**Background**

Our brand sells radio-controlled models that are made for us under contract. Club pilots who have learnt on aeroplanes ask for a first helicopter that arrives assembled, flies on the common 30-class glow engine and survives a beginner's landings. We need a model helicopter of that class, with canopy and silencer. We expect to sell 10,000 a year.

**Goals**

- Use the engine's full 0.6 kW at 15,000 rpm.
- Flying mass with engine and radio, tank empty: no more than 3.1 kg.
- Fuel: at least 150 ml.
- Balance within 10 mm of the main rotor's axis, tank full or empty.
- If the engine stops, the main rotor must keep turning freely for an emergency landing.
- Stored in a car within 1.3 x 0.4 x 0.5 m, with no parts taken off.
- Starts at the field with a hand-held electric starter, canopy on.
- The main rotor's shaft can be changed with hand tools without opening the chassis.
- Works cost without engine and radio: €160 or less.

**Constraints**

- Engine: 5.2 cc two-stroke, about 0.3 kg, crankshaft nose 1/4-28 UNF. Its lugs are 4 mm thick, with M3 holes on 38 x 15 mm. The crankcase is 29 mm in diameter. The exhaust port is on the side, with two M3 holes 25 mm apart.
- Radio: five channels at 4.8 V, and five standard servos of 40 x 20 x 36 mm on 48 x 10 mm holes, 0.25 N m rated and 0.3 N m peak. There is one gyro, for yaw only.
- Outdoor use from 0 to 40 °C, with methanol fuel and oily exhaust. The silencer reaches about 170 °C.
- Ordinary metric screws and standard bearings, so that clubs can repair it.

---

**What 0.6 kW has to lift**

The engine gives 0.6 kW / 1,571 rad/s = 0.38 N m. At the mass limit the rotor must hold up 30 N. I take a rotor of 1,100 mm: its disc is 0.95 m², the air goes down at √(30 / (2 x 1.225 x 0.95)) = 3.6 m/s, and the ideal hover power is 110 W. Even at half that efficiency, well over half the engine's power is left for climbing. A 900 mm rotor would store more easily but needs about a fifth more hover power. Folding blades solve the storage instead.

The rotor should turn at about 1,550 rpm. That is a ratio near 9.6, and I want it in one stage. With the crankshaft upright, parallel to the mast, a spur pair does it: 8 teeth to 77 at module 1, 42.5 mm apart. A horizontal crankshaft would need a bevel pair as well. The rotor turns at 15,000 x 8 / 77 = 1,558 rpm and gets up to 3.7 N m before losses. The tooth load is 0.38 N m / 4 mm = 95 N on an 8 mm face. The hardened steel pinion runs against a moulded acetal gear, whose life has to be tested.

**Between engine and mast**

The engine must idle with the rotor still, so a centrifugal clutch sits on the flywheel. It is one steel plate, laser-cut so that two shoes hang on thin necks. They start 0.2 mm from the lining, and a 4 x 8 bearing in the clutch centres the pinion shaft to keep that gap even. I estimate that it grips from 4,200 rpm.

For an engine failure the gear sits on a roller clutch rated at 5.3 N m, 1.4 times the rotor's torque. It runs on a hardened sleeve bolted to the mast.

The flywheel has a groove for a rubber starting belt, which hangs slack round the fan's shroud until the starter pulls it tight. A cooling fan is pressed on the flywheel's hub, and a shroud leads its air over the cylinder.

**A chassis that is its own bearing housing**

Milled aluminium plates with separate bearing blocks would work, but at €160 I can't pay for the machining and the extra pieces. At 10,000 a year moulds pay. The chassis is four halves in 30% glass-filled nylon. The upper pair is 27 mm wide and traps the mast and pinion bearings in moulded pockets. The lower pair stands 59 mm apart inside, for engine, tank and radio. Each half has a 2.5 mm wall, with ribs drafted to leave the mould sideways; the eye for the tail's pushrod on the left upper half and the strut holes in the lower halves take side cores. The engine doesn't bolt to plastic: its lugs go on an aluminium extrusion, which holds its threads when hot.

**Keeping the nose straight**

The tail must hold 3.7 N m at 665 mm, which is 5.5 N of thrust. The 665 mm comes from the discs: 550 + 105 leaves 10 mm between the two rotors in plan.

A toothed belt runs through the boom with a quarter turn. A long shaft would need two bevel pairs and bearings along the tube. I drive the belt from the pinion shaft, because a large pulley on the mast has no room in a 27 mm frame. With 14 and 25 teeth the tail turns at 8,400 rpm. The price is that the tail stops with the engine, so the pilot has no yaw control in an emergency landing. That stays open. The brief asks only for the main rotor to keep turning, and without the engine's torque little but bearing drag is left to swing the nose, but the buyer must be asked whether that will do for a beginner. If not, the belt must be driven from the mast, in a wider frame. The pilot's instructions must warn of it.

The boom is a 22 x 0.6 mm aluminium tube without braces. Tail thrust bends it at the frame by 5.5 N x 539 mm = 3.0 N m, or 14 MPa. Sliding it in its clamp tensions the belt.

**Holding the blades, and calming them**

A blade of about 101 g with its centre of mass 291 mm out pulls with 0.101 x 0.291 x 163² = 780 N; I use 790 N. Radial ball bearings shouldn't carry that endwise, so each grip has a thrust bearing rated at 1,590 N, and the outer radial bearing floats in its seat. The M4 screw at the spindle's end sees 790 / 8.8 mm² = 90 MPa. Blades are beech in front and cedar behind, with a brass rod in the nose to bring the mass forward. Their roots are moulded in the frames' glass-filled nylon. ABS would be easier to glue, but methanol attacks it, and a cracked root leaves a blade loose on its bolt, which could hurt someone.

The radio has a gyro for yaw only, so pitch and roll need mechanical damping. A flybar with two paddles, 496 mm across, teeters above the blades. On each grip a mixing lever with equal 12 mm arms adds the swashplate's and the flybar's motion. A sliding washout block passes cyclic to the paddles and cancels collective.

One servo lifts the whole swashplate by 12.5 mm through a cradle that carries the other levers. Half of that, at 22.6 mm from the spindle, turns the blades by 16°. At 10° of pitch the spinning blades resist with roughly 0.06 N m each. Through 16° of blade for 44° of servo, the two ask for about 0.04 N m of the 0.25 N m rated.

On the tail, a rod through the hollow shaft moves both grips. Its 2 mm pushrod runs through two guides. I estimate 5 N in flight, against 16 N to buckle the longest span. A stalled servo can push with 30 N and would bow it, so the rod must become 2.5 mm thick between its M2 ends, which stands 39 N.

**Weight forward, fuel near the mast**

The blow-moulded polyethylene tank holds about 180 ml and sits between the lower frames just ahead of the engine, so that burning fuel shifts the balance little. The battery goes in the nose against the tail's weight. Four servos hang in a moulded tray and the throttle servo on the radio shelf, all on rubber grommets. Their leads run to the receiver, and the rudder's passes through the gyro. Fuel goes through a filter to the carburettor, and a second line brings silencer pressure to the tank.

The silencer is two aluminium die castings with an O-ring between them. Steel spacers carry its two long bolts across the chamber. Canopy, windscreen and tank are thin shells, so they are blown or vacuum-formed. Straight shafts and bushes are cut or turned from bar or tube.

**Putting it together, and taking it apart**

The shaft groups, engine, tank, trays and tail belt are laid into the left halves, then the right halves close over them. Landing gear and silencer follow, then controls, head, tail rotor, blades and canopy. To change a bent mast, the head and swashplate come off, and the collar's screw and the sleeve's bolt are undone. The mast then draws out upward, because its bearings are push fits.

**Against the brief**

- Power: the ratios suit it, but the clutch's torque and the stress in the acetal teeth at 95 N must still be worked out; the clutch's grip and the gear's life are to be tested.
- Mass: my group estimates add up to about 2.8 kg. That is inside 3.1 kg, but too narrowly for estimates to show it: the pieces must be summed from their volumes, and the model is to be weighed.
- Fuel: met, about 180 ml against 150 ml.
- Balance: estimated on the mast when empty and 5 mm ahead when full; to be tested.
- Engine failure: met for the main rotor. The tail stops, as said, and the buyer must still be asked about that.
- Storage: met, about 1.17 x 0.32 x 0.43 m with the blades folded and the flybar on its stop, inside 1.3 x 0.4 x 0.5 m.
- Starting: provided for by the belt; to be tested with the starter, canopy on.
- Mast change: met by the layout.
- Beginner's landings: two nylon struts and aluminium tube skids, 233 mm apart, have to take them; to be drop-tested.
- Engine and radio fits: met. The mount has holes on 38 x 15 mm and a 30 mm gap for the 29 mm crankcase, the silencer's bolts are 25 mm apart, and the servo openings are 40.8 x 20.6 mm with holes on 48 x 10 mm.
- Fuel and heat: the tank is polyethylene and the silencer aluminium. The silencer's neck, at 170 °C, passes only 0.8 mm above the left lower frame's nylon foot and 0.9 mm above the wall's edge behind it; both must be moulded about 5 mm lower there. The PETG windscreen and nylon frames are to be tested with fuel and exhaust oil. The blade roots are nylon too, and a root that comes unglued could hurt someone. Before release their glued joint must be pull-tested after soaking in fuel.
- Screws and bearings: met, standard metric sizes, apart from the UNF nut on the engine's crankshaft.
- Cost: not costed; pieces, moulds and assembly must be added up against €160 before release. Moulded frames with bearing pockets, the one-piece clutch and the sawn extrusion serve it.

design.py (build123d, millimetres) builds the pieces and their assembly, and ends with product, the parts list, where each made piece names the folder of its shop programs. Part 1 of 4:

FILE: design.py
"""Radio-controlled glow helicopter of the 30 class, with flybar, collective pitch and a belt-driven tail.

X points forward, Y left, Z up; the mast stands on the origin."""

import math
from bisect import bisect
from contextlib import contextmanager, nullcontext
from functools import cache
from itertools import accumulate

from build123d import *


X, Y, Z = Vector(1, 0, 0), Vector(0, 1, 0), Vector(0, 0, 1)
SIDES = (-1, 1)  # right, left
DRAFT = 1
WALL = 2.5
LEAD_IN, WASHER_FLANGE_T = 0.4, 0.8
DOWEL_D, DOWEL_L, DOWEL_PLAY = 3, 2.4, 0.1  # moulded pegs that locate one half on the other
M3_CLEAR, NUT_POCKET, PITCHES = 3.4, 5.7, {2.5: 0.45, 3: 0.5, 4: 0.7}
PILOT_SMALL, PILOT_PIVOT, PILOT_LARGE = 1.6, 2, 2.3  # for tapping screws 2, 2.5 and 2.9
SET_SCREW_L = 6  # two diameters of thread in plastic
BEARINGS = {  # ISO 15: bore, outside, width; inner ring
    "693": (3, 8, 4, 4.8), "MR84": (4, 8, 3, 5.2), "684": (4, 9, 4, 5.6), "685": (5, 11, 5, 6.9),
    "MR126": (6, 12, 4, 7.8), "688": (8, 16, 5, 10.6), "6705": (25, 32, 4, 27.4),
}

# Levers and links
LEVER_T, LONG_HUB, LEVER_BOSS, LEVER_BORE, LEVER_END, END_PLAY = 4, 8, 8.5, 4.5, 6.5, 0.1  # pivot bores are reamed
BUSH_D, BUSH_BORE, BUSH_FLANGE_D, BUSH_FLANGE_T = LEVER_BORE - 0.05, 2.6, 6.5, 0.7
BUSH_L, LONG_BUSH_L = (hub + 2 * END_PLAY for hub in (LEVER_T, LONG_HUB))
REAMED_OVER = 0.03  # the running fit on bright bar and wire
BALL_D, BALL_RISE, BALL_TOP, BALL_BORE, BALL_PAD = 5, 3.5, 2.1, 2.1, 0.5  # the centre stands BALL_RISE above its pad
EYE_D, EYE_T, SOCKET_D, SOCKET_MOUTH = 7.5, 2.2, 5.04, 4.66
ROD_D, ROD_THREAD, ROD_END_L, ROD_SETBACK = 2, 12, 17, 8.5
SWING_LINK_L, MIXING_LINK_L = 21, 28.5

# Landing gear
SKID_Y, SKID_Z, SKID_D, SKID_WALL = 116.5, 7.5, 10, 1
SKID_REAR, SKID_RUN, SKID_BEND_R, SKID_BEND, SKID_TIP = -140, 233, 45, 38, 14
STRUT_X, STRUT_W, STRUT_T, STRUT_BEND_R, STRUT_BOLT_Y = (-63.5, 77.5), 15, 5.5, 52, 37
FOOT_D, FOOT_L, FOOT_BORE, CAP_PLUG_D = 15, 22, 10.2, 8.5

# Frames
FRAME_Y, FRAME_IN = 13.5, 11
UPPER_OUTLINE = [(-126, 186, 4), (62, 186, 2), (62, 200, 2), (58, 212, 4), (82, 221, 5), (82, 237, 5), (29, 235, 5), (22, 245, 8), (13, 253, 5), (-10, 254, 6), (-42, 235, 8), (-126, 224, 4)]
CLAMP_X, CLAMP_DZ = (-121, -84), (14, -17)  # boom clamp bolts, about the boom
FRAME_SLIT = 0.3  # the upper bolts draw it shut on the boom; the lower ones clamp the lower frames, boss on boss
BEARING_BOLTS = [(-54, 193), (-31, 193), (-13, 193), (13, 193), (-13, 246), (13, 246)]  # those in front
TRAY_BOLT, POST_PEGS = (52, 191), [(49, 229), (60, 229)]
FRAME_DOWELS, LOWER_DOWELS = [(-60, 221), (30, 196)], [(-112, 191), (-75, 191)]
HEAD_SINK, NUT_SINK = 1.2, 1.4  # of the frame bolts
SOCKET_RIB_DZ = 7.5
LOWER_Y, LOWER_IN, LOWER_BOTTOM, CRANK_Z = 32, 29.5, 53, (135, 184)
LOWER_OUTLINE = [(-72, 53), (86, 53), (140, 57, 6), (166, 76, 10), (214, 79, 3), (214, 100, 3), (150, 107, 6), (84, 107, 8), (84, 186, 4), (56, 186, 4), (56, 107, 8), (-43, 108, 16), (-62, 136, 30), (-80, 171, 12), (-70, 186), (-70, 195.5, 2), (-125, 195.5, 2), (-125, 186), (-117, 184, 6), (-86, 135, 120), (-69, 86, 110)]
FUEL_HOLE, SCREWDRIVER_SLOT = (-10, 63), (-13, 96)
TRAY_SCREWS, SHELF_SCREWS, SHROUD_SCREWS = [(68, 181), (79, 181)], [(150, 88), (207, 88)], [(47, 93), (-64, 112)]
LOWER_RIM, LUG_PILOT = [(-33, 106.6), (52, 105.8)], 10.2
SWITCH_AT, SWITCH, SWITCH_SCREW_X, SWITCH_WINDOW_X = (22, 157), (38, 12, 11), 16, 7  # on the left, behind the canopy's edge

# Engine and main drive
MAST_D, MAST_Z = 8, (156.5, 323)
MAST_SLIDE_D, MAST_SLIDE_Z = MAST_D - 0.04, 256  # above the collar, swashplate and washout slide on it
MAST_BEARING_Z, PINION_BEARING_Z = (189, 243), (189, 221)
MODULE, PINION_TEETH, GEAR_TEETH, PINION_SHIFT, BACKLASH = 1, 8, 77, 0.4, 0.12
ENGINE_X = -MODULE * (PINION_TEETH + GEAR_TEETH) / 2
GEAR_Z, GEAR_W, GEAR_WEB, GEAR_SCREWS = 180.5, 8, 2.5, [X.rotate(Axis.Z, 45 + 90 * k) * 13 for k in range(4)]
FREEWHEEL, FREEWHEEL_Z, FREEWHEEL_FLOAT = (10, 14, 22), 163.5, 0.1  # drawn-cup roller clutch with bearings HFL1022, good for 5.3 N m
GEAR_HUB_D, GEAR_FLANGE_D, GEAR_FLANGE_T = 19, 33, 5
SLEEVE_D, SLEEVE_HEAD_D, SLEEVE_Z, SLEEVE_BOLT_Z = FREEWHEEL[0] - 0.01, 16, (MAST_Z[0], MAST_BEARING_Z[0]), 160  # its top takes the rotor's lift to the lower bearing
SLEEVE_GROOVE_Z, SLEEVE_GROOVE_D, SLEEVE_GROOVE_W, SLEEVE_CLIP = FREEWHEEL_Z + FREEWHEEL[2] + FREEWHEEL_FLOAT, 9.6, 1.1, (1.8, 1)  # circlip DIN 471 10 x 1
PINION_Z, PINION_TIP_D, PINION_SEAT_D, PINION_SHAFT_D, PINION_SHAFT_Z = (175.5, 185), 10.6, 6, 5, (163.5, 226)
CLUTCH_PILOT_D = BEARINGS["MR84"][0]  # the pinion shaft's end runs in the clutch and centres it in the bell
BELL_D, BELL_BORE, BELL_Z, BELL_ROOF, BELL_BOSS = 42, 39, (161.5, 175.5), 170, (30, 2)
LINING_BORE, LINING_H = 36.8, 7
CLUTCH_D, CLUTCH_Z, CLUTCH_T, CLUTCH_BORE, CLUTCH_SCREW_R = 36.4, 161.5, 5, 7.99, 10.5  # the bore grips the pilot bearing
CLUTCH_SLOT_R, CLUTCH_SLOT_W, CLUTCH_NECK, CLUTCH_KNEE = 16, 1.6, (-12, -38), (9.5, -6.6)  # two trailing shoes that grip from about 4,200 rpm
CRANK_D, DRIVE_WASHER_Z, CRANK_NUT_Z = 6.35, 123, 153  # 1/4-28 UNF crankshaft nose
FLYWHEEL_D, FLYWHEEL_Z, FLYWHEEL_NECK_D, FLYWHEEL_WELL_D, FLYWHEEL_BOSS_D = 40, (149.5, 160), 18, 15.5, 27
GROOVE_Z, GROOVE_W, GROOVE_FLOOR_W, GROOVE_D = 154.75, 7.5, 4.5, 32
FAN_D, FAN_BORE, FAN_TIGHT, FAN_Z, FAN_HUB_TOP, FAN_BLADES = 50, 14, 0.08, (124, 140), 134, 8
CYLINDER_Z, LUG_Y, LUG_DZ, LUG_T = 75, 19, 7.5, 4  # engine lugs, 38 x 15
MOUNT_BOLTS, MOUNT_Z, MOUNT_DEPTH, MOUNT_GAP = [(-48, 72.5), (-48, 87.5)], (62, 93), 21, 15
EXHAUST_X, EXHAUST_Y, EXHAUST_DZ, GASKET_T = -12, 17, 12.5, 0.5
SILENCER_X, SILENCER_L, SILENCER_H, SILENCER_Y, SILENCER_WALL = -12, 92, 40, (43, 55, 67), 2
SEAM_OUT, SEAM_T, SPIGOT_L, SEAM_SCREW_X = 3.8, (6.5, 3), 4.5, 52  # the band round the joint: body's and cover's
SEAL_CORD, SEAL_GLAND = 2, (1.6, 2.6)  # the O-ring round the cover's spigot is squeezed 20%
PORT_FLANGE_T, SPACER_D, SPACER_BORE = 3, 6, 3.2
OUTLET_X, OUTLET_D, OUTLET_BORE, OUTLET_L, BAFFLE_X, BAFFLE_GAP = -30, 12, 8.5, 14, -15, 1.5  # from the chamber's middle
NIPPLE_X, NIPPLE_THREAD, NIPPLE_BOSS_H = 28, 4, 3  # for tank pressure
CARB_AT, NEEDLE_RAKE, THROTTLE_R, THROTTLE_Y, THROTTLE_TRAVEL = (-22, 103), 27, 10, 24.5, 75
SHROUD_R, SHROUD_Z, SHROUD_WALL, SHROUD_INLET_D, DUCT_Y = 29, (119, 146), 1.8, 42, 21
SEAM_LUG, SEAM_LUG_T, SHROUD_DOWELS = [(23.5, 139), (31, 131)], 4, [(31, 131), (-61.5, 117.5)]
FILTER_AT, FILTER_WAY = Vector(-38, -41, 81), Vector(0.3, 0, -1).normalized()
TANK_X, TANK_Y, TANK_Z, TANK_R, TANK_WALL, TANK_NECK = (55, 141), 27, (59, 107), 10, 1.4, (100, 18, 10)
START_BELT = [(-73.5, 0, 141), (-68.4, 18.3, 140), (-56.6, 30.3, 135), (-41, 39, 129), (-15, 46, 125), (12, 45, 124), (32, 38, 127), (48, 22, 131), (54, 0, 133)]

# Servos and radio
SERVO_L, SERVO_W, SERVO_HOLES, SERVO_SHAFT_X, SERVO_TAB_T = 40, 20, (24, 5), 10, 2.5  # standard servo, holes 48 x 10
SERVO_LUG_HOLE, GROMMET_D, GROMMET_T, EYELET_D, EYELET_FLANGE = 4.3, 6.6, 1.2, 3, (5.5, 0.4)
HORN_Z, HORN_T, WHEEL_R, ARM_R = 13, 2.5, 10, 16
TRAY_Z, TRAY_T, TRAY_BOSS_H, TRAY_RIB_H, SHELF_Z = 190, 3, 3, 9, 94
HIGH_SERVO_Z, LOW_SERVO_Z = TRAY_Z + GROMMET_T, TRAY_Z - TRAY_T - TRAY_BOSS_H - GROMMET_T - SERVO_TAB_T
SERVOS = {"elevator": ((90, 0, HIGH_SERVO_Z), 0), "aileron": ((147, 0, HIGH_SERVO_Z), 180), "collective": ((115, -24, LOW_SERVO_Z), 0), "rudder": ((115, 24, LOW_SERVO_Z), 0), "throttle": ((182, THROTTLE_Y - WHEEL_R, SHELF_Z + GROMMET_T), 180)}
RECEIVER, BATTERY, GYRO, BATTERY_PAD, PAD_T = (20, 48, 33), (46, 46, 34), (34, 28, 24), (40, 34), 3  # the pack holds four short sub-C cells
RECEIVER_AT, BATTERY_AT, GYRO_AT, LEAD_HOLE = (220, 0), (256.5, 0), (173, -13.5), (150, 6)  # the pack in the nose balances the model on its mast
POCKET_H, POCKET_WALL, STRAP_W, STRAP_T = 14, 2.2, 12, 1.2
PLUG, SOCKET_DEPTH, SOCKET_Y, GLOW_CONNECTOR = (8, 2.6, 14), 6, [-10 + 4 * k for k in range(6)], (18, 9, 5)
CANOPY_TOP_SCREW_X, CANOPY_FLOOR_SCREW_X = 70, 216
CANOPY_PIP_X, CANOPY_PIP_D, CANOPY_PIP_CATCH = 77, 3, 0.5

# Controls
CRADLE_PIVOT, CRADLE_SHAFT, CRADLE_CRANK = Vector(72, 0, 229), Vector(18, 0, 222.5), Vector(75.5, -34, 196.5)
CRADLE_Y, CRADLE_BORE, CRADLE_SHAFT_D, COLLECTIVE_TRAVEL = 14, 7, 5, 12.5
BELLCRANK_ARM, BELLCRANK_PAD, ELEVATOR_ARM, ELEVATOR_T, A_ARM_HALF = 18, 2, 17, 6, 8.5
SWASH_Z, SWASH_OUTER_R, SWASH_INNER_R, SWASH_BEARING_Z, SWASH_BOTTOM = 275, 33, 20, -10.5, -15
CIRCLIP_GROOVE_D, CIRCLIP_GROOVE_W, CIRCLIP_W, CIRCLIP_T, CIRCLIP_LIP = 24.3, 1.3, 1.75, 1.2, 1.7  # snap ring SW for a shaft of 25
KEEPERS = [X.rotate(Axis.Z, a) * 18.2 for a in (45, 225)]  # screws whose washers lap the swashplate's bearing
COLLAR_D, COLLAR_H, COLLAR_NOSE_D, COLLAR_NOSE_H = 14, 8, 10.4, 1

# Rotor head: X along a blade, which leads toward -Y
HEAD_Z, FLYBAR_Z, YOKE_BOTTOM, YOKE_BOLT_Z, YOKE_HALF = 331, 363, 310, 316, 14
SPINDLE_D, GRIP_BEARING_X, FORK_ROOT, BLADE_BOLT_X, FORK_GAP, CHEEK_T = 6, (15.5, 31.5), 41, 68, 13, 4
SPINDLE_HALF, SPINDLE_THREAD = GRIP_BEARING_X[1] + BEARINGS["MR126"][2], (4, 9)
DAMPER_CORD, DAMPER_SEAT = 2.5, (SPINDLE_D + 4.4, 2.4)
THRUST_D, THRUST_W, THRUST_X, SHIM_T = 12, 4.5, 26.5, 0.5  # thrust bearing F6-12M: static rating 1,590 N for 790 N of blade pull
ROTOR_R, CHORD, BLADE_T, BLADE_NOSE, BLADE_ROOT, BLADE_BOLT_D = 550, 48, 7.5, 14, 20, 4
SPAR_W, BLADE_HOLE = 22, 7  # a beech spar with a cedar trailing edge
WEIGHT_D, WEIGHT_X, WEIGHT_Y = 3, (170, 465), -9  # a brass rod in the nose brings the blade's centre of mass to a third of the chord
MIXER_PIVOT, MIXER_ARM, MIXER_PAD, MIXER_SEAT_Y = Vector(3, -14, 3), 12, 1, 17  # the pivot lies toward the blade, so that the lever's inner end clears the flybar rod
WASHOUT_PIVOT, WASHOUT_IN, GUIDE_PIN_X = Vector(5, -7.5, 0), 17.5, 8.5
WASHOUT_BLOCK_Z, WASHOUT_PILOT_L = (-7, 3.5), 5.6
WASHOUT_OUT = -26, 4  # cranked up, so that the flybar rod passes over the swashplate's horns at full collective and cyclic
SEESAW_HALF, SEESAW_T, SEESAW_BOSS_X, TEETER_STOP = 20, 8, 7, 15
CONTROL_BALL, CONTROL_SLANT = Vector(-20, 0, 0), 25  # on the teeter axis, so that teetering leaves the paddles' pitch alone
CONTROL_HUB_D, CONTROL_HUB_L, CONTROL_COLLAR_D, CONTROL_COLLAR_L, FLYBAR_FLAT, FLYBAR_FLAT_L = 11.5, 7, 8, 6, 0.3, 5  # a steel collar's set screw bears on a flat
CONTROL_SCREW_Y = SEESAW_HALF + END_PLAY + CONTROL_HUB_L - CONTROL_COLLAR_L / 2
CONTROL_CORE = 3.2, 15  # hollows the ball's stalk
FLYBAR_D, FLYBAR_HALF, FLYBAR_THREAD, PADDLE_SPAN, PADDLE_T, PADDLE_NOSE = 3, 186, 24, (166, 248), 5.2, 14
PITCH_ROD_L = 54.3
FLYBAR_ROD_LEGS, FLYBAR_ROD_BEND, ROD_BEND_R = (26, 35.5), 30, 6  # from each ball to the knee that takes the rod round the blade grip

# Tail: the rotor's X along a blade, Z to the left
BOOM_D, BOOM_WALL, BOOM_X, BOOM_Z, CLAMP_SLIT = 22, 0.6, (-636, -80), 208, 0.6
BOOM_PEG_X, BOOM_PEG_D, BOOM_SLIDE = -623, 4, 2  # the tail case is pegged to the boom, which slides in the frames to tension the belt
TAIL_X, TAIL_ROTOR_Y, TAIL_R, TAIL_SHAFT_D, TAIL_SHAFT_BORE, TAIL_SHAFT_Y = -665, 36, 105, 5, 3.2, (-14, 41)
BELT_PITCH, BELT_W, BELT_T, DRIVE_TEETH, TAIL_TEETH = 3, 5, 1.2, 14, 25  # HTD 3M, whose back is 1.2 thick
DRIVE_PULLEY_D, TAIL_PULLEY_D = (round(n * BELT_PITCH / math.pi - 0.76, 1) for n in (DRIVE_TEETH, TAIL_TEETH))
PULLEY_PIN_D, PULLEY_PIN_Z = 1.5, 216.5  # beside the upper bearing, where the shaft is hardly bent
PULLEY_FACE, FLANGE_T = (-3, 4), 1.5  # the teeth's ends about the belt's middle, the fixed flange's first
ROLLER_X, ROLLER_D, ROLLER_W, ROLLER_FLANGE, ROLLER_PIN_L = -645, 14, 7, (17, 1.2), 16
ROLLER_DZ = (DRIVE_PULLEY_D + ROLLER_D) / 2 + BELT_T
CASE_Y, CASE_IN, CASE_BEARING_Y, CASE_BOLT_X, CASE_BOLT_DZ, CASE_SCREW = 14, 12, 7.5, -628, 14, (-688, 218)
CASE_NUT_SINK = 1
CASE_OUTLINE = [(-614, 189, 3), (-614, 227, 3), (-629, 227, 3), (-637, 235, 8), (-673, 236, 24), (-693, 226, 20), (-704, 209, 3), (-695, 203, 4), (-682, 203), (-676, 189, 12), (-651, 181, 12), (-637, 181, 8), (-629, 189, 3)]
TAIL_HUB_D, TAIL_HUB_HALF, TAIL_NOSE_D, TAIL_STUB_D, TAIL_STUB_THREAD = 11, 4.5, 5.2, 4, (2.5, 7)
TAIL_BEARING_X, TAIL_THRUST_X, TAIL_THRUST_D, TAIL_THRUST_W = (5, 14), 9.7, 9, 4  # thrust bearing F4-9M: static rating 640 N for 360 N of pull
TAIL_STUB_END = TAIL_BEARING_X[1] + BEARINGS["684"][2]
DOG_D, DOG_L, DOG_SCREW_L = 2, 0.75, 4  # ISO 4028: the points of two set screws stand in holes of the tail shaft
TAIL_FORK_ROOT, TAIL_BOLT_X, TAIL_ROOT_T, TAIL_ROOT_R, TAIL_GRIP_D, TAIL_BALL = 20.5, 28.5, 4, 7, 13, Vector(0, -10, 0)
PITCH_SHAFT_D, PITCH_SHAFT_L, PITCH_SHAFT_THREAD, PITCH_SHAFT_HEAD, PLATE_T, TAIL_LINK_L = 3, 92, 16, (4.2, 1.5), 6, 22
TAIL_CRANK_AT, TAIL_CRANK_ARM, RING_DROP = Vector(-687, -24, 199.5), (-4, 45), 8.5
FIN_OUTLINE = [(-671, 267, 1), (-648, 207, 3), (-683, 85, 1), (-660, 85, 14), (-586, 209, 3), (-649, 266, 8)]
FIN_T, FIN_HOLE_X = 2.5, -642
STABILISER_X, STABILISER_SCREW_Y, STABILISER_OUTLINE = -395, 15.5, [(33, 0, 6), (-12, 79, 14), (-44, 79, 1), (-23, 0, 6)]
FRAME_GUIDE, BOOM_GUIDE, GUIDE_BORE = Vector(-102, 29.5, 197.5), (25.5, 195.5), 4.5  # eyes that keep the tail pushrod from buckling

# Canopy rows: x, half width, bottom, top, fullness above and below, height of the widest line
CANOPY = [(5, 52, 50, 238, (3.6, 5), 112), (65, 54, 50, 249, (3.6, 5), 112), (110, 55, 50, 245, (3.4, 4.6), 112), (165, 53, 54, 227, (3.1, 4), 110), (215, 48, 65, 204, (2.9, 3.4), 108), (262, 39, 75, 171, (2.7, 3), 106), (292, 28, 82, 141, (2.5, 2.7), 104), (306, 19, 87, 124, (2.3, 2.4), 103), (314, 10, 93, 112, (2.1, 2.1), 102), (317, 3, 99, 105, (2, 2), 102)]
KEEL = [(120, 26, 54, 100, (2.5, 4), 80), (170, 30, 51, 100, (2.5, 5), 80), (230, 26, 51, 100, (2.5, 5), 80), (240, 24, 56, 100, (2.5, 4.5), 82), (261, 16, 80, 100, (2.5, 3), 90)]
CANOPY_WALL, SCREEN_T, SCREEN_LAP = 1.4, 0.9, 7
CANOPY_SPARE, SCREEN_SPARE = 0.5, 0.2  # room for the scatter of a blown and of a formed wall
CANOPY_EDGE = [(66, 256), (14, 193, 3), (49, 143, 80), (62, 107, 80), (91, 44)]
SCREEN_EDGE = [(119, 256), (78, 193, 4), (134, 131, 14), (320, 121)]
SCREEN_SCREWS_X = (116, 301)
BEAD_W, BEAD_GAP, RELIEF = 7, 0.5, 0.4  # a bead frames the windscreen; it, the hatches and the grilles stand proud by RELIEF
HATCHES = [[(84, 87, 2), (98, 88, 2), (105, 74, 2), (91, 73, 2)], [(203, 90, 2), (216, 90, 2), (218, 82, 2), (206, 82, 2)]]
GRILLE, SLAT_PITCH, SLAT_W = [(32, 189, 2), (55, 191, 3), (97, 141, 2), (92, 137, 2), (61, 137, 3)], 4, 2
LOUVRES = [((55, 209), (66, 209)), ((55, 203.5), (66, 203.5)), ((240, 86), (246, 86))]
DIMPLES, DIMPLE_R, DIMPLE_DEPTH = [(294, 106), (295, 95)], 6, 0.25

AZIMUTH, TEETER, SWASH_TILT, BLADE_FOLD = 120, 15, 3, (111, 115)
TAIL_AZIMUTH, TAIL_PITCH, TAIL_FOLD = 67, 20, (85, 5)
COLLECTIVE_HORN, RUDDER_HORN, TAIL_CRANK_TURN = 22, 30, 6.4
RUDDER_TRAVEL = 64
FOLD_STOPS, TAIL_FOLD_STOPS = (134, -20), (95, -90)  # where a blade meets its grip


# ---------------------------------------------------------------- sketches and features

def side_plane(y=0):
    """Sketches in x and z at that y; it faces the right side."""
    return Plane.XZ.offset(-y)


def outline(points, plane=Plane.XY):
    """A polygon; a third number rounds that corner."""
    with BuildSketch(plane) as sketch:
        corners = [p[:2] for p in points]
        area = sum(a[0] * b[1] - a[1] * b[0] for a, b in zip(corners, corners[1:] + corners[:1]))
        Polygon(*(corners if area > 0 else corners[::-1]), align=None)
        for x, y, radius in (p for p in points if len(p) == 3):
            fillet(sketch.vertices().sort_by_distance((x, y, 0))[0], radius)
    return sketch.sketch


def box(x0, x1, y0, y1, radius=0, plane=Plane.XY):
    return outline([(x, y, radius) if radius else (x, y) for x, y in ((x0, y0), (x1, y0), (x1, y1), (x0, y1))], plane)


def arm(a, b, da, db=None, plane=Plane.XY):
    """Two circles and their tangents."""
    a, b, ra, rb = Vector(*a), Vector(*b), da / 2, (db or da) / 2
    way = (b - a).normalized()
    left, right = (way.rotate(Axis.Z, s * math.degrees(math.acos((ra - rb) / (b - a).length))) for s in (1, -1))
    with BuildSketch(plane) as sketch:
        with BuildLine():
            Line(a + right * ra, b + right * rb)
            ThreePointArc(b + right * rb, b + way * rb, b + left * rb)
            Line(b + left * rb, a + left * ra)
            ThreePointArc(a + left * ra, a - way * ra, a + right * ra)
        make_face()
    return sketch.sketch


def aerofoil_points(chord, thickness, nose, count=14):
    """The upper half of a symmetric NACA section with a 0.8 mm trailing edge; it leads toward the negative side."""
    run = [1 - math.cos(k * math.pi / 2 / count) for k in range(count + 1)]
    height = lambda t: 5 * thickness * (0.2969 * t ** 0.5 - 0.126 * t - 0.3516 * t ** 2 + 0.2843 * t ** 3 - 0.1036 * t ** 4) + 0.4 * t ** 2
    return [(t * chord - nose, height(t)) for t in run]


def aerofoil(chord, thickness, nose, plane):
    upper = aerofoil_points(chord, thickness, nose)
    lower = [(u, -v) for u, v in upper]
    with BuildSketch(plane) as sketch:
        with BuildLine():
            Spline(*upper[::-1], *lower[1:])
            Line(lower[-1], upper[-1])
        make_face()
    return sketch.sketch


def gear_outline(teeth, shift, tip_d, backlash, plane):
    """Involute teeth of 20 degrees, one of them on +X."""
    pitch, angle = MODULE * teeth / 2, math.radians(20)
    base, root, tip = pitch * math.cos(angle), pitch + MODULE * (shift - 1.25), tip_d / 2
    involute = lambda a: math.tan(a) - a
    half = lambda r: (MODULE * (math.pi / 2 + 2 * shift * math.tan(angle)) - backlash) / (2 * pitch) + involute(angle) - involute(math.acos(min(base / r, 1)))
    start = max(base, root)
    at = lambda r, side, k=0: Vector(r, 0).rotate(Axis.Z, 360 * k / teeth + side * math.degrees(half(r)))
    with BuildLine() as tooth:
        for side in SIDES:
            ThreePointArc(at(start, side), at((start + tip) / 2, side), at(tip, side))
            if root < base:
                Line(at(root, side), at(base, side))
        Line(at(tip, -1), at(tip, 1))
        ThreePointArc(at(root, 1), Vector(root, 0).rotate(Axis.Z, 180 / teeth), at(root, -1, 1))
    face = Face(Wire([edge.rotate(Axis.Z, 360 * k / teeth) for k in range(teeth) for edge in tooth.edges()]))
    return plane * face


def pulley_outline(teeth, d, plane):
    with BuildSketch(plane) as sketch:
        Circle(d / 2)
        with PolarLocations(d / 2 - 0.25, teeth):
            add(arm((0, 0), (0.9, 0), 1.8, 2.2), mode=Mode.SUBTRACT)
    return sketch.sketch


def drafted(sketch, *amounts, angle=DRAFT, mode=Mode.ADD):
    """Extrudes a sketch by each amount, narrowing with the mould's draft."""
    face = sketch.face()
    for amount in amounts:
        way = face.normal_at() * math.copysign(1, amount)
        solid = Solid.extrude(face, way * abs(amount))
        walls = [f for f in solid.faces() if abs(f.normal_at().dot(way)) < 0.5]
        add(solid.draft(walls, Plane(face.center(), z_dir=way), angle), mode=mode)


def peg(at, way, d, length, mode=Mode.ADD):
    add(Solid.make_cylinder(d / 2, length, Plane(Vector(at), z_dir=way)), mode=mode)


def boss(at, way, d, length, angle=DRAFT, mode=Mode.ADD):
    """A round boss with draft, d across at its root."""
    add(Solid.make_cone(d / 2, d / 2 - length * math.tan(math.radians(angle)), length, Plane(Vector(at), z_dir=way)), mode=mode)


def bore(at, way, d, depth):
    peg(at, way, d, depth, Mode.SUBTRACT)


def through(at, way, d, length=200):
    bore(Vector(at) - way * length / 2, way, d, length)


def cored(at, way, d, depth):
    """A through hole, d across behind at, that widens with the draft of its core pin from there on."""
    bore(at, -way, d, 6)
    boss(at, way, d, depth, -0.6, Mode.SUBTRACT)


def drilled(at, way, d, depth, core=None):
    """A blind hole with the drill's point; a tapped one has a core that goes 1.5 deeper."""
    bore(at, way, d, depth)
    d, depth = (core, depth + 1.5) if core else (d, depth)
    bore(at, way, d, depth)
    add(Solid.make_cone(d / 2, 0, 0.3 * d, Plane(Vector(at) + way * depth, z_dir=way)), mode=Mode.SUBTRACT)


def seat(at, way, d, depth):
    """A bore with a lead-in at its mouth."""
    bore(at, way, d, depth)
    add(Solid.make_cone(d / 2 + LEAD_IN, d / 2, LEAD_IN, Plane(Vector(at), z_dir=way)), mode=Mode.SUBTRACT)


def dowel(at, way):
    """A peg with a lead-in; dowel_hole takes it."""
    r = DOWEL_D / 2
    turned([(0, 0), (r, 0), (r, DOWEL_L - LEAD_IN), (r - LEAD_IN, DOWEL_L), (0, DOWEL_L)], Axis(Vector(at), way))


def dowel_hole(at, way):
    bore(at, way, DOWEL_D + DOWEL_PLAY, DOWEL_L + 0.4)


def seam_dowel(at, side):
    """The peg of a left half or the hole of a right one, both built on the right."""
    if side > 0:
        dowel(at, Y)
    else:
        dowel_hole(at, -Y)


def nut_pocket(x, y, z, depth):
    """Keeps an M3 nut from turning in a face that looks toward -Y."""
    with BuildSketch(side_plane(y), mode=Mode.PRIVATE) as hexagon:
        with Locations((x, z)):
            RegularPolygon(NUT_POCKET / 2, 6, major_radius=False)
    extrude(hexagon.sketch, -depth, mode=Mode.SUBTRACT)


def turned(points, axis=Axis.Z, mode=Mode.ADD):
    """Revolves (radius, length) points about an axis."""
    radial = Plane(axis.position, z_dir=axis.direction).x_dir
    revolve(outline(points, Plane(axis.position, x_dir=radial, z_dir=radial.cross(axis.direction))), axis, mode=mode)


def ball_pad(x, y, height=BALL_PAD, way=Z):
    """The seat of a link ball on a lever, with the hole for its screw."""
    boss(Vector(x, y) + way * LEVER_T / 2, way, 5.4, height)
    through((x, y, 0), Z, PILOT_SMALL)


def ball_socket(at, way):
    """The seat that snaps over a 5 mm link ball."""
    add(Solid.make_sphere(SOCKET_D / 2, Plane(Vector(at), z_dir=way)), mode=Mode.SUBTRACT)
    through(at, way, SOCKET_MOUTH, 8)


# ---------------------------------------------------------------- lofted skins

def skin_section(x, half, z0, z1, above, below, mid, slope):
    """The outline across X: a superellipse above and one below the widest line, both leaning in by slope."""
    edges = []
    for high, power in ((z1 - mid, above), (z0 - mid, below)):
        lean = min(slope * abs(high), 0.6 * half)
        turns = [k * math.pi / 400 for k in range(401)]
        rise = [abs(math.sin(t)) ** (2 / power) if 0 < k < 400 else 0 for k, t in enumerate(turns)]
        fine = [Vector(x, (half - lean * r) * math.copysign(abs(math.cos(t)) ** (2 / power), math.cos(t)), mid + high * r) for t, r in zip(turns, rise)]
        run = [0, *accumulate((b - a).length for a, b in zip(fine, fine[1:]))]
        spots = [(bisect(run, s := run[-1] * k / 16) - 1, s) for k in range(1, 16)]
        points = [fine[0], *(fine[i] + (fine[i + 1] - fine[i]) * ((s - run[i]) / (run[i + 1] - run[i])) for i, s in spots), fine[-1]]
        ways = [Vector(0, -lean, way * high).normalized() * (run[-1] / 16) for way in (1, -1)]
        edges.append(Edge.make_spline(points, ways, parameters=list(range(17)), scale=False))
    return Wire(edges)


def even(rows, count=24):
    """Rows at even steps, on curves that pass through the given ones and never overshoot them."""
    flat = [(*r[:4], *r[4], r[5]) for r in rows]
    steps = [math.hypot(b[0] - a[0], 1.5 * max(abs(v - u) for u, v in zip(a[1:4], b[1:4]))) for a, b in zip(flat, flat[1:])]
    rates = [[(v - u) / h for u, v in zip(a, b)] for a, b, h in zip(flat, flat[1:], steps)]
    slopes = [rates[0], *([2 * p * q / (p + q) if p * q > 0 else 0 for p, q in zip(a, b)] for a, b in zip(rates, rates[1:])), rates[-1]]
    out = []
    for i in range(count):
        s, k = i * sum(steps) / (count - 1), 0
        while k < len(steps) - 1 and s > steps[k]:
            s, k = s - steps[k], k + 1
        t, h = s / steps[k], steps[k]
        out.append([(1 + 2 * t) * (1 - t) ** 2 * a + t * (1 - t) ** 2 * h * p + t * t * (3 - 2 * t) * b + t * t * (t - 1) * h * q for a, b, p, q in zip(flat[k], flat[k + 1], slopes[k], slopes[k + 1])])
    return out


@cache
def skin(name, inset=0):
    """The solid of the canopy or its keel, or what lies inset deep under that surface."""
    rows, sections = even({"canopy": CANOPY, "keel": KEEL}[name]), []
    for k, (x, half, z0, z1, *rest) in enumerate(rows):
        a, b = rows[max(k - 1, 0)], rows[min(k + 1, len(rows) - 1)]
        slopes = [(b[i] - a[i]) / (b[0] - a[0]) for i in (1, 2, 3)]
        steep = (abs(slopes[0]) + abs(slopes[1]) + abs(slopes[2])) / 3
        back = inset * steep / math.hypot(1, steep) if k < len(rows) - 1 else inset
        dy, d0, d1 = (inset * math.hypot(1, s) - back * abs(s) for s in slopes)
        sections.append(skin_section(x - back, half - dy, z0 + d0, z1 - d1, *rest, math.tan(math.radians(3))))
    return Solid.make_loft(sections)


def skin_point(name, inset, x, top=True):
    """Where that surface crosses the centre plane at x, and its outward normal there."""
    hits = [hit for face in skin(name, inset).faces() for hit in face.find_intersection_points(Axis((x, 0, 0), Z))]
    point, normal = (max if top else min)(hits, key=lambda hit: hit[0].Z)
    return point, Vector(normal.X, 0, normal.Z).normalized()


def window_edge(inset=0):
    """The windscreen's edge seen from the side, moved inset into the screen."""
    corners = [Vector(*p[:2]) for p in SCREEN_EDGE]
    normals = [Z.cross(b - a).normalized() for a, b in zip(corners, corners[1:])]
    moves = [normals[0], *((p + q) / (1 + p.dot(q)) for p, q in zip(normals, normals[1:])), normals[-1]]
    return [(*tuple(c + m * inset)[:2], *(max(r - inset, 7.5) if inset > 0 else r - inset for r in p[2:])) for c, m, p in zip(corners, moves, SCREEN_EDGE)]


# ---------------------------------------------------------------- landing gear

def make_strut(tapped=True):
    top, plane = LOWER_BOTTOM, Plane.YZ
    out = SKID_Y + STRUT_T / 2 - 1
    with BuildPart() as strut:
        outer = [(-out, SKID_Z), (-out + 8, top, STRUT_BEND_R - 5), (out - 8, top, STRUT_BEND_R - 5), (out, SKID_Z)]
        inner = [(out - STRUT_T, SKID_Z), (out - 12.7, top - STRUT_T, STRUT_BEND_R - 5 - STRUT_T), (-out + 12.7, top - STRUT_T, STRUT_BEND_R - 5 - STRUT_T), (-out + STRUT_T, SKID_Z)]
        drafted(outline(outer + inner, plane), STRUT_W / 2, -STRUT_W / 2, angle=0.6)
        for side in SIDES:
            for way in (X, -X):
                boss((0, side * SKID_Y, SKID_Z), way, FOOT_D, FOOT_L / 2)
            drafted(box(side * (SKID_Y - SKID_D / 2 - SET_SCREW_L), side * SKID_Y, SKID_Z - 3.5, SKID_Z + 3.5, 1, plane), 3, -3)  # boss of the set screw
            for way in (X, -X):
                boss((0, side * SKID_Y, SKID_Z), way, FOOT_BORE, FOOT_L, -0.6, Mode.SUBTRACT)
            if tapped:
                bore((0, side * SKID_Y, SKID_Z), Y * -side, 3, FOOT_D)
            through((0, side * STRUT_BOLT_Y, top), Z, M3_CLEAR, 20)
    return strut.part


def skid_path():
    with BuildLine(Plane.XZ) as path:
        run = Line((0, 0), (SKID_RUN, 0))
        bend = JernArc(run @ 1, run % 1, SKID_BEND_R, SKID_BEND)
    bend = path.wire().edges().filter_by(GeomType.CIRCLE)[0]
    return Wire([*path.edges(), Edge.make_line(bend @ 1, bend @ 1 + bend % 1 * SKID_TIP)])


def make_skid():
    with BuildPart() as skid:
        with BuildSketch(Plane.YZ):
            Circle(SKID_D / 2)
            Circle(SKID_D / 2 - SKID_WALL, mode=Mode.SUBTRACT)
        sweep(path=skid_path())
    return skid.part


def make_skid_cap():
    """Soft, so that its plug grips the raw bore of the tube."""
    plug = CAP_PLUG_D / 2
    with BuildPart() as cap:
        turned([(0, 3.5), (SKID_D / 2, 3.5, 3), (SKID_D / 2, 0), (plug, 0), (plug, -4), (plug - 0.6, -6), (2.3, -6), (2.1, 1.5), (0, 1.5)])
    return cap.part


# ---------------------------------------------------------------- frames

CLAMP_BOLTS = [(x, BOOM_Z + dz) for x in CLAMP_X for dz in CLAMP_DZ]
FRAME_BOLTS = [*CLAMP_BOLTS, *BEARING_BOLTS, TRAY_BOLT]


def bearing_seat(at, way, number, lip_bore):
    """Half a pocket for a bearing that is trapped between two halves, with a lip at each end."""
    _, outside, width, _ = BEARINGS[number]
    bore(at, way, outside, width)
    bore(Vector(at) - way * 4, way, lip_bore, width + 8)


def upper_frame(side):
    inner = side_plane(-FRAME_IN)
    with BuildPart() as frame:
        extrude(outline(UPPER_OUTLINE, inner), WALL)
        with BuildSketch(Plane.YZ.offset(UPPER_OUTLINE[0][0] + 1)):  # bulge over the boom socket
            with Locations((-1, BOOM_Z)):
                Circle(14.5)
            with Locations((-FRAME_Y + 0.5 + 20, BOOM_Z)):
                Rectangle(40, 40, mode=Mode.SUBTRACT)
        extrude(amount=43)
        for dz in SIDES:
            drafted(arm((UPPER_OUTLINE[0][0] + 2, BOOM_Z + dz * SOCKET_RIB_DZ), (CLAMP_X[1] + 1, BOOM_Z + dz * SOCKET_RIB_DZ), 1.8, plane=side_plane(-FRAME_Y)), 2.4, angle=3)
        for a, b in (((-123, 221), (-42, 231.5)), ((-42, 231.5), (-15, 247)), ((-66, 189), (42, 189))):  # rims
            drafted(arm(a, b, 2.2, plane=inner), -FRAME_IN)
        for x, top in ((CLAMP_X[0], 221.5), (sum(CLAMP_X) / 2, 223.7), (CLAMP_X[1], 221.5)):  # boom saddles
            drafted(box(x - 1.5, x + 1.5, 195.7, top, plane=inner), -FRAME_IN)
        seats = [(0, z, "688", 13.6) for z in MAST_BEARING_Z] + [(ENGINE_X, z, "685", 9) for z in PINION_BEARING_Z]
        for x, z, number, _ in seats:
            half = 11.5 if z == PINION_BEARING_Z[0] else BEARINGS[number][1] / 2 + 3
            for rib in (z, z + 5):
                drafted(box(x - half, x + half, rib - 1.5, rib + 1.5, plane=inner), -FRAME_IN, angle=0.6)
        for x, z in FRAME_BOLTS:
            if (x, z) != TRAY_BOLT and not (x in CLAMP_X and z < BOOM_Z):
                boss((x, -FRAME_IN, z), Y, 7.6, FRAME_IN)
        for x, z in FRAME_DOWELS:
            boss((x, -FRAME_IN, z), Y, 6.2, FRAME_IN)
            seam_dowel((x, 0, z), side)
        for x, z in LOWER_DOWELS:
            dowel((x, -FRAME_IN, z), Y)
        for x, z, number, lip in seats:
            bearing_seat((x, 0, z), Z, number, lip)
        bore((0, 0, MAST_BEARING_Z[1] + 5), Z, COLLAR_D + 1.5, 10)
        bore((BOOM_X[1] + BOOM_SLIDE, 0, BOOM_Z), -X, BOOM_D - 0.04, 60)
        extrude(box(-130, -66, 185, 240, plane=side_plane()), FRAME_SLIT / 2, mode=Mode.SUBTRACT)
        low, high = (CRADLE_SHAFT + Z * lift for lift in (0, COLLECTIVE_TRAVEL))
        extrude(arm((low.X, low.Z), (high.X, high.Z), CRADLE_SHAFT_D + 2, plane=inner), WALL, mode=Mode.SUBTRACT)
        through(CRADLE_PIVOT, Y, CRADLE_BORE)
        for x, z in FRAME_BOLTS:
            cored((x, -FRAME_IN, z), Y, M3_CLEAR, FRAME_IN)
            if side < 0:
                bore((x, -FRAME_Y, z), Y, 6, HEAD_SINK)
            else:
                nut_pocket(x, -FRAME_Y, z, NUT_SINK)
        for x, z in POST_PEGS:
            through((x, 0, z), Y, 3.1)
        if side > 0:
            x, y, z = FRAME_GUIDE
            drafted(box(x - 1.8, x + 1.8, z - 4.8, z + 4.8, 1, side_plane(-FRAME_Y)), y + 4.5 - FRAME_Y)
            through((x, -y, z), X, GUIDE_BORE, 8)
            mirror(about=Plane.XZ, mode=Mode.REPLACE)
    return frame.part


def make_right_upper_frame():
    return upper_frame(-1)


def make_left_upper_frame():
    return upper_frame(1)


def crank_section(shift=0):
    """The outer face of a lower frame's rear upright, in y and z, moved inward by shift."""
    return [(-LOWER_Y + shift, LOWER_BOTTOM - 40), (-LOWER_Y + shift, CRANK_Z[0]), (-FRAME_IN + shift, CRANK_Z[1]), (-FRAME_IN + shift, 240)]


def lower_frame(side):
    inner, outer = side_plane(-LOWER_IN), side_plane(-LOWER_Y)
    with BuildPart() as frame:
        extrude(outline(crank_section() + crank_section(WALL)[::-1], Plane.YZ), -140)
        extrude(box(0, 220, 0, 200, plane=inner), WALL)
        extrude(outline(LOWER_OUTLINE, side_plane()), 40, mode=Mode.INTERSECT)
        drafted(box(STRUT_X[0] - 8, STRUT_X[1] + 7.5, LOWER_BOTTOM, LOWER_BOTTOM + 3, plane=outer), 9.5, angle=0.6)  # foot
        for x in (STRUT_X[0] + 6.5, STRUT_X[1] - 6.5):
            with BuildPart(mode=Mode.PRIVATE) as gusset:
                extrude(outline([(-LOWER_Y, LOWER_BOTTOM + 2), (-LOWER_Y - 8, LOWER_BOTTOM + 2), (-LOWER_Y, LOWER_BOTTOM + 22)], Plane.YZ.offset(x)), 2, both=True)
                drafted(box(x - 1.1, x + 1.1, LOWER_BOTTOM, LOWER_BOTTOM + 25, plane=outer), 9, mode=Mode.INTERSECT)
            add(gusset.part)
        for x, z in CLAMP_BOLTS[1::2]:
            boss((x, -FRAME_IN + WALL, z), Y, 7.6, FRAME_IN - WALL)
            cored((x, WALL - FRAME_IN, z), Y, M3_CLEAR, FRAME_IN)
        for x, z in LOWER_DOWELS:
            dowel_hole((x, -FRAME_IN, z), Y)
        drafted(arm(*LOWER_RIM, 2, plane=outer), 2.2, angle=3)
        for z in (MOUNT_Z[0] - 1.2, MOUNT_Z[1] + 1.2):  # ledges that set the engine's height
            drafted(arm((ENGINE_X - 13, z), (ENGINE_X - 1, z), 2.2, plane=inner), -3, angle=0.6)
        z = SHELF_Z - TRAY_T - TRAY_RIB_H - 1.1  # the radio shelf's ledge
        drafted(arm((SHELF_SCREWS[0][0], z), (SHELF_SCREWS[1][0] + 4, z), 2.2, plane=inner), -3, angle=0.6)
        (x0, x1), (z0, z1) = TANK_X, TANK_Z  # the tank's cradle
        for a, b in (((x0 - 1.1, 66), (x0 - 1.1, 86)), ((x1 + 1.1, 66), (x1 + 1.1, 80)), ((x0 + 12, z0 - 1.1), (x1 - 12, z0 - 1.1)), ((x0 + 8, z1 + 1.1), (x0 + 22, z1 + 1.1))):
            drafted(arm(a, b, 2.2, plane=inner), -13, angle=0.6)
        for x in (x0 + 18, x1 - 18):
            extrude(arm((x, z0 + 10), (x, z1 - 10), 2, plane=inner), TANK_Y - LOWER_IN)
        for x, z in MOUNT_BOLTS + TRAY_SCREWS + SHELF_SCREWS + SHROUD_SCREWS:
            through((x, 0, z), Y, M3_CLEAR)
        for x in STRUT_X:
            bore((x, -STRUT_BOLT_Y, LOWER_BOTTOM - 1), Z, M3_CLEAR, 5)
        if side < 0:
            through((FUEL_HOLE[0], 0, FUEL_HOLE[1]), Y, 8)
            extrude(arm(*((SCREWDRIVER_SLOT[0] + dx, SCREWDRIVER_SLOT[1]) for dx in (-4, 4)), 4.5, plane=inner), WALL, mode=Mode.SUBTRACT)
        else:  # openings for the exhaust and the switch
            extrude(box(EXHAUST_X - 15, EXHAUST_X + 15, LOWER_BOTTOM + 3, CYLINDER_Z + 24, 4, inner), WALL, mode=Mode.SUBTRACT)
            (x, z), half = SWITCH_AT, SWITCH[1] / 2 + 3
            rear = x - SWITCH[0] / 2 - 2
            extrude(outline([(rear, z - half, 3), (60, z - half), (60, z + half), (rear, z + half, 3)], inner), WALL)
            for way in SIDES:
                drafted(arm((rear + 4, z + way * (half - 1.4)), (72, z + way * (half - 1.4)), 2, plane=inner), -6, angle=0.6)
                extrude(box(x + way * SWITCH_WINDOW_X - 5.5, x + way * SWITCH_WINDOW_X + 5.5, z - 2.8, z + 2.8, 1, inner), WALL, mode=Mode.SUBTRACT)
                through((x + way * SWITCH_SCREW_X, 0, z), Y, 2.4)
            mirror(about=Plane.XZ, mode=Mode.REPLACE)
    return frame.part


def make_right_lower_frame():
    return lower_frame(-1)


def make_left_lower_frame():
    return lower_frame(1)


def servo_holes(name):
    (x, y, _), _ = SERVOS[name]
    return [(x + i * SERVO_HOLES[0], y + j * SERVO_HOLES[1]) for i in SIDES for j in SIDES]


def servo_bay(name, under):
    """The opening for a servo, and four screw bosses under the plate whose underside is that plane."""
    (x, y, _), _ = SERVOS[name]
    for hx, hy in servo_holes(name):
        boss((hx, hy, under.origin.Z), -Z, 5.5, TRAY_BOSS_H)
        through((hx, hy, under.origin.Z), Z, PILOT_SMALL, 30)
    extrude(box(x - SERVO_L / 2 - 0.4, x + SERVO_L / 2 + 0.4, y - SERVO_W / 2 - 0.3, y + SERVO_W / 2 + 0.3, 0.5, under), TRAY_T, mode=Mode.SUBTRACT)


def side_lugs(screws, under):
    """Lugs under a tray, which tapping screws draw against the lower frames."""
    for side in SIDES:
        for x, z in screws:
            drafted(box(x - 2.8, x + 2.8, side * (LOWER_IN - 9), side * LOWER_IN, plane=under), z - 3.5 - under.origin.Z, angle=0.6)
        for x, z in screws:
            bore((x, side * LOWER_Y, z), Y * -side, PILOT_LARGE, LUG_PILOT)


def make_servo_frame():
    under = Plane.XY.offset(TRAY_Z - TRAY_T)
    half = [(46, FRAME_IN), (63, FRAME_IN), (63, LOWER_IN), (85, LOWER_IN), (85, 38, 2), (145, 38, 3), (152, 14.5, 4), (177, 14.5, 3)]
    with BuildPart() as tray:
        extrude(outline(half + [(x, -y, *r) for x, y, *r in half[::-1]], under), TRAY_T)
        for side in SIDES:
            for a, b in (((88, 36.6), (142, 36.6)), ((66, 12.1), (174, 12.1)), ((65, 28.2), (83, 28.2))):
                drafted(arm((a[0], side * a[1]), (b[0], side * b[1]), 2.2, plane=under), -TRAY_RIB_H, angle=0.6)
        x, z = TRAY_BOLT
        drafted(box(x - 4, x + 4, -FRAME_IN, FRAME_IN, plane=under.offset(TRAY_T)), 5, angle=0.6)
        through((x, 0, z), Y, M3_CLEAR)
        side_lugs(TRAY_SCREWS, under)
        for name in ("elevator", "aileron", "collective", "rudder"):
            servo_bay(name, under)
    return tray.part


def make_radio_shelf():
    """It lies on the ledges of the lower frames; the walls that stiffen it end in the battery's pocket."""
    under, top = (Plane.XY.offset(z) for z in (SHELF_Z - TRAY_T, SHELF_Z))
    (x, _), reach, rib_y = BATTERY_AT, BATTERY[0] / 2 + 0.5, LOWER_IN - 1.3
    nose, inside = x + reach + POCKET_WALL, LOWER_IN - POCKET_WALL
    half = [(144, LOWER_IN, 1), (nose, LOWER_IN, 16)]
    floor = skin_point("keel", CANOPY_WALL, CANOPY_FLOOR_SCREW_X, top=False)[0] + Z * END_PLAY
    with BuildPart() as shelf:
        drafted(outline([(194, -LOWER_IN), (nose, -LOWER_IN, 16), (nose, LOWER_IN, 16), (194, LOWER_IN)], top), POCKET_H, angle=0.6)
        drafted(outline([(x - reach, -inside, 1), (x + reach, -inside, 16 - POCKET_WALL), (x + reach, inside, 16 - POCKET_WALL), (x - reach, inside, 1)], top), POCKET_H, angle=-0.6, mode=Mode.SUBTRACT)
        drafted(box(180, x - reach - POCKET_WALL, -inside, inside, 1, top), POCKET_H, angle=-0.6, mode=Mode.SUBTRACT)
        extrude(outline(half + [(x, -y, r) for x, y, r in half[::-1]], under), TRAY_T)
        for side in SIDES:
            for x0, x1, depth in ((146, 226, TRAY_RIB_H), (220, 248, 5)):
                drafted(arm((x0, side * rib_y), (x1, side * rib_y), 2.2, plane=under), -depth, angle=0.6)
            extrude(box(x - STRAP_W / 2 - 0.5, x + STRAP_W / 2 + 0.5, side * BATTERY[1] / 2, side * (BATTERY[1] / 2 + 2), plane=under), TRAY_T, mode=Mode.SUBTRACT)
        boss((floor.X, 0, under.origin.Z), -Z, 12, under.origin.Z - floor.Z, 3)  # the canopy's floor is screwed to this post
        boss((floor.X, 0, SHELF_Z), -Z, 8, SHELF_Z - floor.Z - 7, 3, Mode.SUBTRACT)
        through(floor, Z, PILOT_LARGE, 20)
        side_lugs(SHELF_SCREWS, under)
        servo_bay("throttle", under)
        through((*LEAD_HOLE, SHELF_Z), Z, 9)
    return shelf.part

def make_canopy_post():
    """The canopy's roof rides up the ramp and drops over the pip, which holds it while its screws go in."""
    roof, pip = (skin_point("canopy", CANOPY_WALL, x)[0] for x in (CANOPY_TOP_SCREW_X, CANOPY_PIP_X))
    top, half = roof.Z - CANOPY_SPARE, CANOPY_PIP_D / 2
    nose = [(pip.X + 13, top - 7, 0.8), (pip.X + 13, top - 5, 0.8), (pip.X + half + 1, pip.Z - CANOPY_SPARE), (roof.X + 2, top)]
    with BuildPart() as post:
        peg((pip.X, 0, top - 1), Z, CANOPY_PIP_D, pip.Z + CANOPY_PIP_CATCH - top + 1)
        extrude(outline([(pip.X - half + 0.8, pip.Z + CANOPY_PIP_CATCH), (pip.X + half + 0.1, top), (pip.X + half + 0.1, pip.Z + CANOPY_PIP_CATCH)], side_plane()), 2, both=True, mode=Mode.SUBTRACT)
        extrude(outline([(45.5, 225.5, 2), (63.5, 225.5, 2), (63.5, 237), *nose, (roof.X - 3, top), (roof.X - 5, top - 3), (54, 243), (54, 254, 2), (48, 254, 2)], side_plane()), 2, both=True)
        for x, z in POST_PEGS:
            for side in SIDES:
                boss((x, 0, z), Y * side, 4.4, FRAME_IN, 0.6)
                peg((x, side * FRAME_IN, z), Y * side, 3, 2)
        bore(roof + Z, -Z, PILOT_SMALL, 8)
    return post.part


# ---------------------------------------------------------------- canopy and tank

def screen_area(inset=0):
    edge = window_edge(inset)
    return outline([*edge, (edge[-1][0], edge[0][1])], side_plane())


def embossing():
    """The bead round the windscreen, and the hatches."""
    with BuildPart() as raised:
        extrude(screen_area(-BEAD_GAP - BEAD_W), 70, both=True)
        extrude(screen_area(-BEAD_GAP), 70, both=True, mode=Mode.SUBTRACT)
        for hatch in HATCHES:
            extrude(outline(hatch, side_plane()), 70, both=True)
        add(skin("canopy", -RELIEF), mode=Mode.INTERSECT)
    return raised.part


def grilles():
    low, high = min(p[1] for p in GRILLE), max(p[1] for p in GRILLE)
    with BuildPart() as raised:
        extrude(offset(outline(GRILLE, side_plane()), -SLAT_W, kind=Kind.INTERSECTION, mode=Mode.PRIVATE), 70, both=True)
        for z in range(low + 2 * SLAT_W, high - 2 * SLAT_W, SLAT_PITCH):
            extrude(box(0, 100, z, z + SLAT_W, plane=side_plane()), 70, both=True, mode=Mode.SUBTRACT)
        gaps = raised.part
        extrude(outline(GRILLE, side_plane()), 70, both=True, mode=Mode.REPLACE)
        add(gaps, mode=Mode.SUBTRACT)
        for a, b in LOUVRES:
            extrude(arm(a, b, 3, plane=side_plane()), 70, both=True)
        add(skin("canopy", -RELIEF), mode=Mode.INTERSECT)
    return raised.part


def canopy_skin():
    with BuildPart() as body:
        for solid in (skin("canopy"), embossing(), grilles(), skin("keel")):
            add(solid)
        for x, z in DIMPLES:
            for point, normal in skin("canopy").find_intersection_points(Axis((x, 0, z), Y)):
                with Locations(point + normal * (DIMPLE_R - DIMPLE_DEPTH)):
                    Sphere(DIMPLE_R, mode=Mode.SUBTRACT)
    return body.part


def make_canopy():
    with BuildPart() as canopy:
        add(canopy_skin())
        for name in ("canopy", "keel"):
            add(skin(name, CANOPY_WALL), mode=Mode.SUBTRACT)
        extrude(outline([*CANOPY_EDGE, (-10, CANOPY_EDGE[-1][1]), (-10, CANOPY_EDGE[0][1])], side_plane()), 70, both=True, mode=Mode.SUBTRACT)
        extrude(screen_area(SCREEN_LAP), 70, both=True, mode=Mode.SUBTRACT)
        for at, way, d in canopy_holes():
            through(at, way, d, 8)
    return canopy.part


def canopy_holes():
    screen = [(*skin_point("canopy", 0, x), 2.4) for x in SCREEN_SCREWS_X]
    return [*screen, (skin_point("canopy", 0, CANOPY_TOP_SCREW_X)[0], Z, 2.4), (skin_point("keel", 0, CANOPY_FLOOR_SCREW_X, top=False)[0], -Z, 3.2), (skin_point("canopy", 0, CANOPY_PIP_X)[0], Z, CANOPY_PIP_D + 0.1)]


def make_windscreen():
    with BuildPart() as screen:
        add(skin("canopy", -SCREEN_T))
        extrude(screen_area(), 70, both=True, mode=Mode.INTERSECT)
        add(skin("canopy", -0.02), mode=Mode.SUBTRACT)
        for at, way, d in canopy_holes()[:2]:
            through(at, way, d, 8)
    return screen.part


def tank_body(inset=0, neck_h=TANK_NECK[2]):
    (x0, x1), (z0, z1), (neck_x, neck_d, _) = TANK_X, TANK_Z, TANK_NECK
    with BuildPart() as body:
        drafted(box(x0 + inset, x1 - inset, z0 + inset, z1 - inset, TANK_R + 1 - inset, side_plane()), TANK_Y - inset, inset - TANK_Y)
        ends = body.faces().sort_by(Axis.Y)
        fillet(ends[0].edges() + ends[-1].edges(), TANK_R - inset)
        peg((neck_x, 0, z1 - 3), Z, neck_d - 2 * inset, neck_h + 3)
    return body.part


def make_tank():
    with BuildPart() as tank:
        add(tank_body())
        add(tank_body(TANK_WALL), mode=Mode.SUBTRACT)
    return tank.part


# ---------------------------------------------------------------- engine bay

def mount_outline():
    half = [(0, MOUNT_GAP), (0, LOWER_IN), (-12, LOWER_IN), (-MOUNT_DEPTH, 14)]
    return half + [(x, -y) for x, y in half[::-1]] + [(-9, -MOUNT_GAP), (-16, -8), (-16, 8), (-9, MOUNT_GAP)]


def mount_holes():
    """Mouth, direction and thread depth of the eight M3 holes."""
    lugs = [((0, side * LUG_Y, CYLINDER_Z + dz), -X, 8) for side in SIDES for dz in (-LUG_DZ, LUG_DZ)]
    return lugs + [((x - ENGINE_X, side * LOWER_IN, z), Y * -side, 8) for side in SIDES for x, z in MOUNT_BOLTS]


def make_engine_mount():
    with BuildPart() as mount:
        extrude(outline(mount_outline(), Plane.XY.offset(MOUNT_Z[0])), MOUNT_Z[1] - MOUNT_Z[0])
        for at, way, depth in mount_holes():
            drilled(at, way, 3, depth, 2.5)
    return mount.part


def silencer_outline(inset=0, z=0):
    reach = (SILENCER_L - SILENCER_H) / 2
    return arm((-reach, 0), (reach, 0), SILENCER_H - 2 * inset, plane=Plane.XY.offset(z))


def silencer_shell(depth, inset=0):
    """Half of the expansion chamber, from the joint at z = 0."""
    with BuildPart() as shell:
        drafted(silencer_outline(inset), depth - inset, angle=3)
        fillet(shell.faces().sort_by(Axis.Z)[-1].edges(), 3.5 - inset)
    return shell.part


def silencer_half(depth, band, baffle_x):
    """A shell with the band and the two ears of the joint, and its half of the baffle."""
    add(silencer_shell(depth))
    drafted(silencer_outline(-SEAM_OUT), band, angle=2)
    drafted(arm((-SEAM_SCREW_X, 0), (SEAM_SCREW_X, 0), 8), band, angle=2)
    with BuildPart(mode=Mode.PRIVATE) as chamber:
        add(silencer_shell(depth, SILENCER_WALL))
        drafted(box(baffle_x - 1.3, baffle_x + 1.3, -SILENCER_H, SILENCER_H, plane=Plane.XY.offset(depth)), -depth, angle=2, mode=Mode.SUBTRACT)
    add(chamber.part, mode=Mode.SUBTRACT)


NECK_L = SILENCER_Y[1] - EXHAUST_Y - GASKET_T


def make_silencer_body(tapped=True):
    depth, x = SILENCER_Y[1] - SILENCER_Y[0], EXHAUST_X - SILENCER_X
    with BuildPart() as body:
        silencer_half(depth, SEAM_T[0], BAFFLE_X)
        drafted(box(x - 9, x + 9, -18.4, 18.4, 4.5, Plane.XY.offset(depth - SILENCER_WALL)), NECK_L - depth + SILENCER_WALL, angle=1.2)
        drafted(box(x - 7, x + 7, -16.7, 16.7, 2.8), NECK_L - PORT_FLANGE_T, angle=1.2, mode=Mode.SUBTRACT)
        drafted(box(x - 4, x + 4, -9, 9, 2, Plane.XY.offset(NECK_L - PORT_FLANGE_T)), PORT_FLANGE_T, angle=3, mode=Mode.SUBTRACT)
        drafted(silencer_outline(-0.15), SPIGOT_L + 0.3, angle=1, mode=Mode.SUBTRACT)
        drafted(silencer_outline(-SEAL_GLAND[0]), SEAL_GLAND[1], angle=1, mode=Mode.SUBTRACT)
        for side in SIDES:
            boss((x, side * EXHAUST_DZ, NECK_L - PORT_FLANGE_T), Z, M3_CLEAR, PORT_FLANGE_T, 2, Mode.SUBTRACT)
            if tapped:
                through((side * SEAM_SCREW_X, 0, 0), Z, 3)
    return body.part


def make_silencer_cover(tapped=True):
    """Its X runs against the body's."""
    depth, x = SILENCER_Y[2] - SILENCER_Y[1], SILENCER_X - EXHAUST_X
    with BuildPart() as cover:
        drafted(silencer_outline(), -SPIGOT_L, angle=1)
        drafted(silencer_outline(SILENCER_WALL), -SPIGOT_L, angle=-2, mode=Mode.SUBTRACT)
        silencer_half(depth, SEAM_T[1], -BAFFLE_X)
        drafted(box(-BAFFLE_X - 0.85, -BAFFLE_X + 0.85, 1 - SILENCER_H / 2, SILENCER_H / 2 - 1), BAFFLE_GAP - SPIGOT_L, angle=2)
        boss((-OUTLET_X, 0, depth), Z, OUTLET_D, OUTLET_L, 2)
        boss((-OUTLET_X, 0, depth - SILENCER_WALL), Z, OUTLET_BORE, OUTLET_L + SILENCER_WALL, 2, Mode.SUBTRACT)
        boss((-NIPPLE_X, 0, depth), Z, 9, NIPPLE_BOSS_H, 2)
        if tapped:
            through((-NIPPLE_X, 0, depth), Z, NIPPLE_THREAD, 20)
        for side in SIDES:
            boss((x, side * EXHAUST_DZ, depth - SILENCER_WALL), Z, M3_CLEAR, SILENCER_WALL, 2, Mode.SUBTRACT)
            boss((side * SEAM_SCREW_X, 0, 0), Z, M3_CLEAR, SEAM_T[1], 2, Mode.SUBTRACT)
    return cover.part


SPACER_L = NECK_L - PORT_FLANGE_T + SILENCER_Y[2] - SILENCER_Y[1] - SILENCER_WALL


def make_silencer_spacer():  # carries the bolt's load across the chamber
    with BuildPart() as spacer:
        peg((0, 0, 0), Z, SPACER_D, SPACER_L)
        through((0, 0, 0), Z, SPACER_BORE)
    return spacer.part
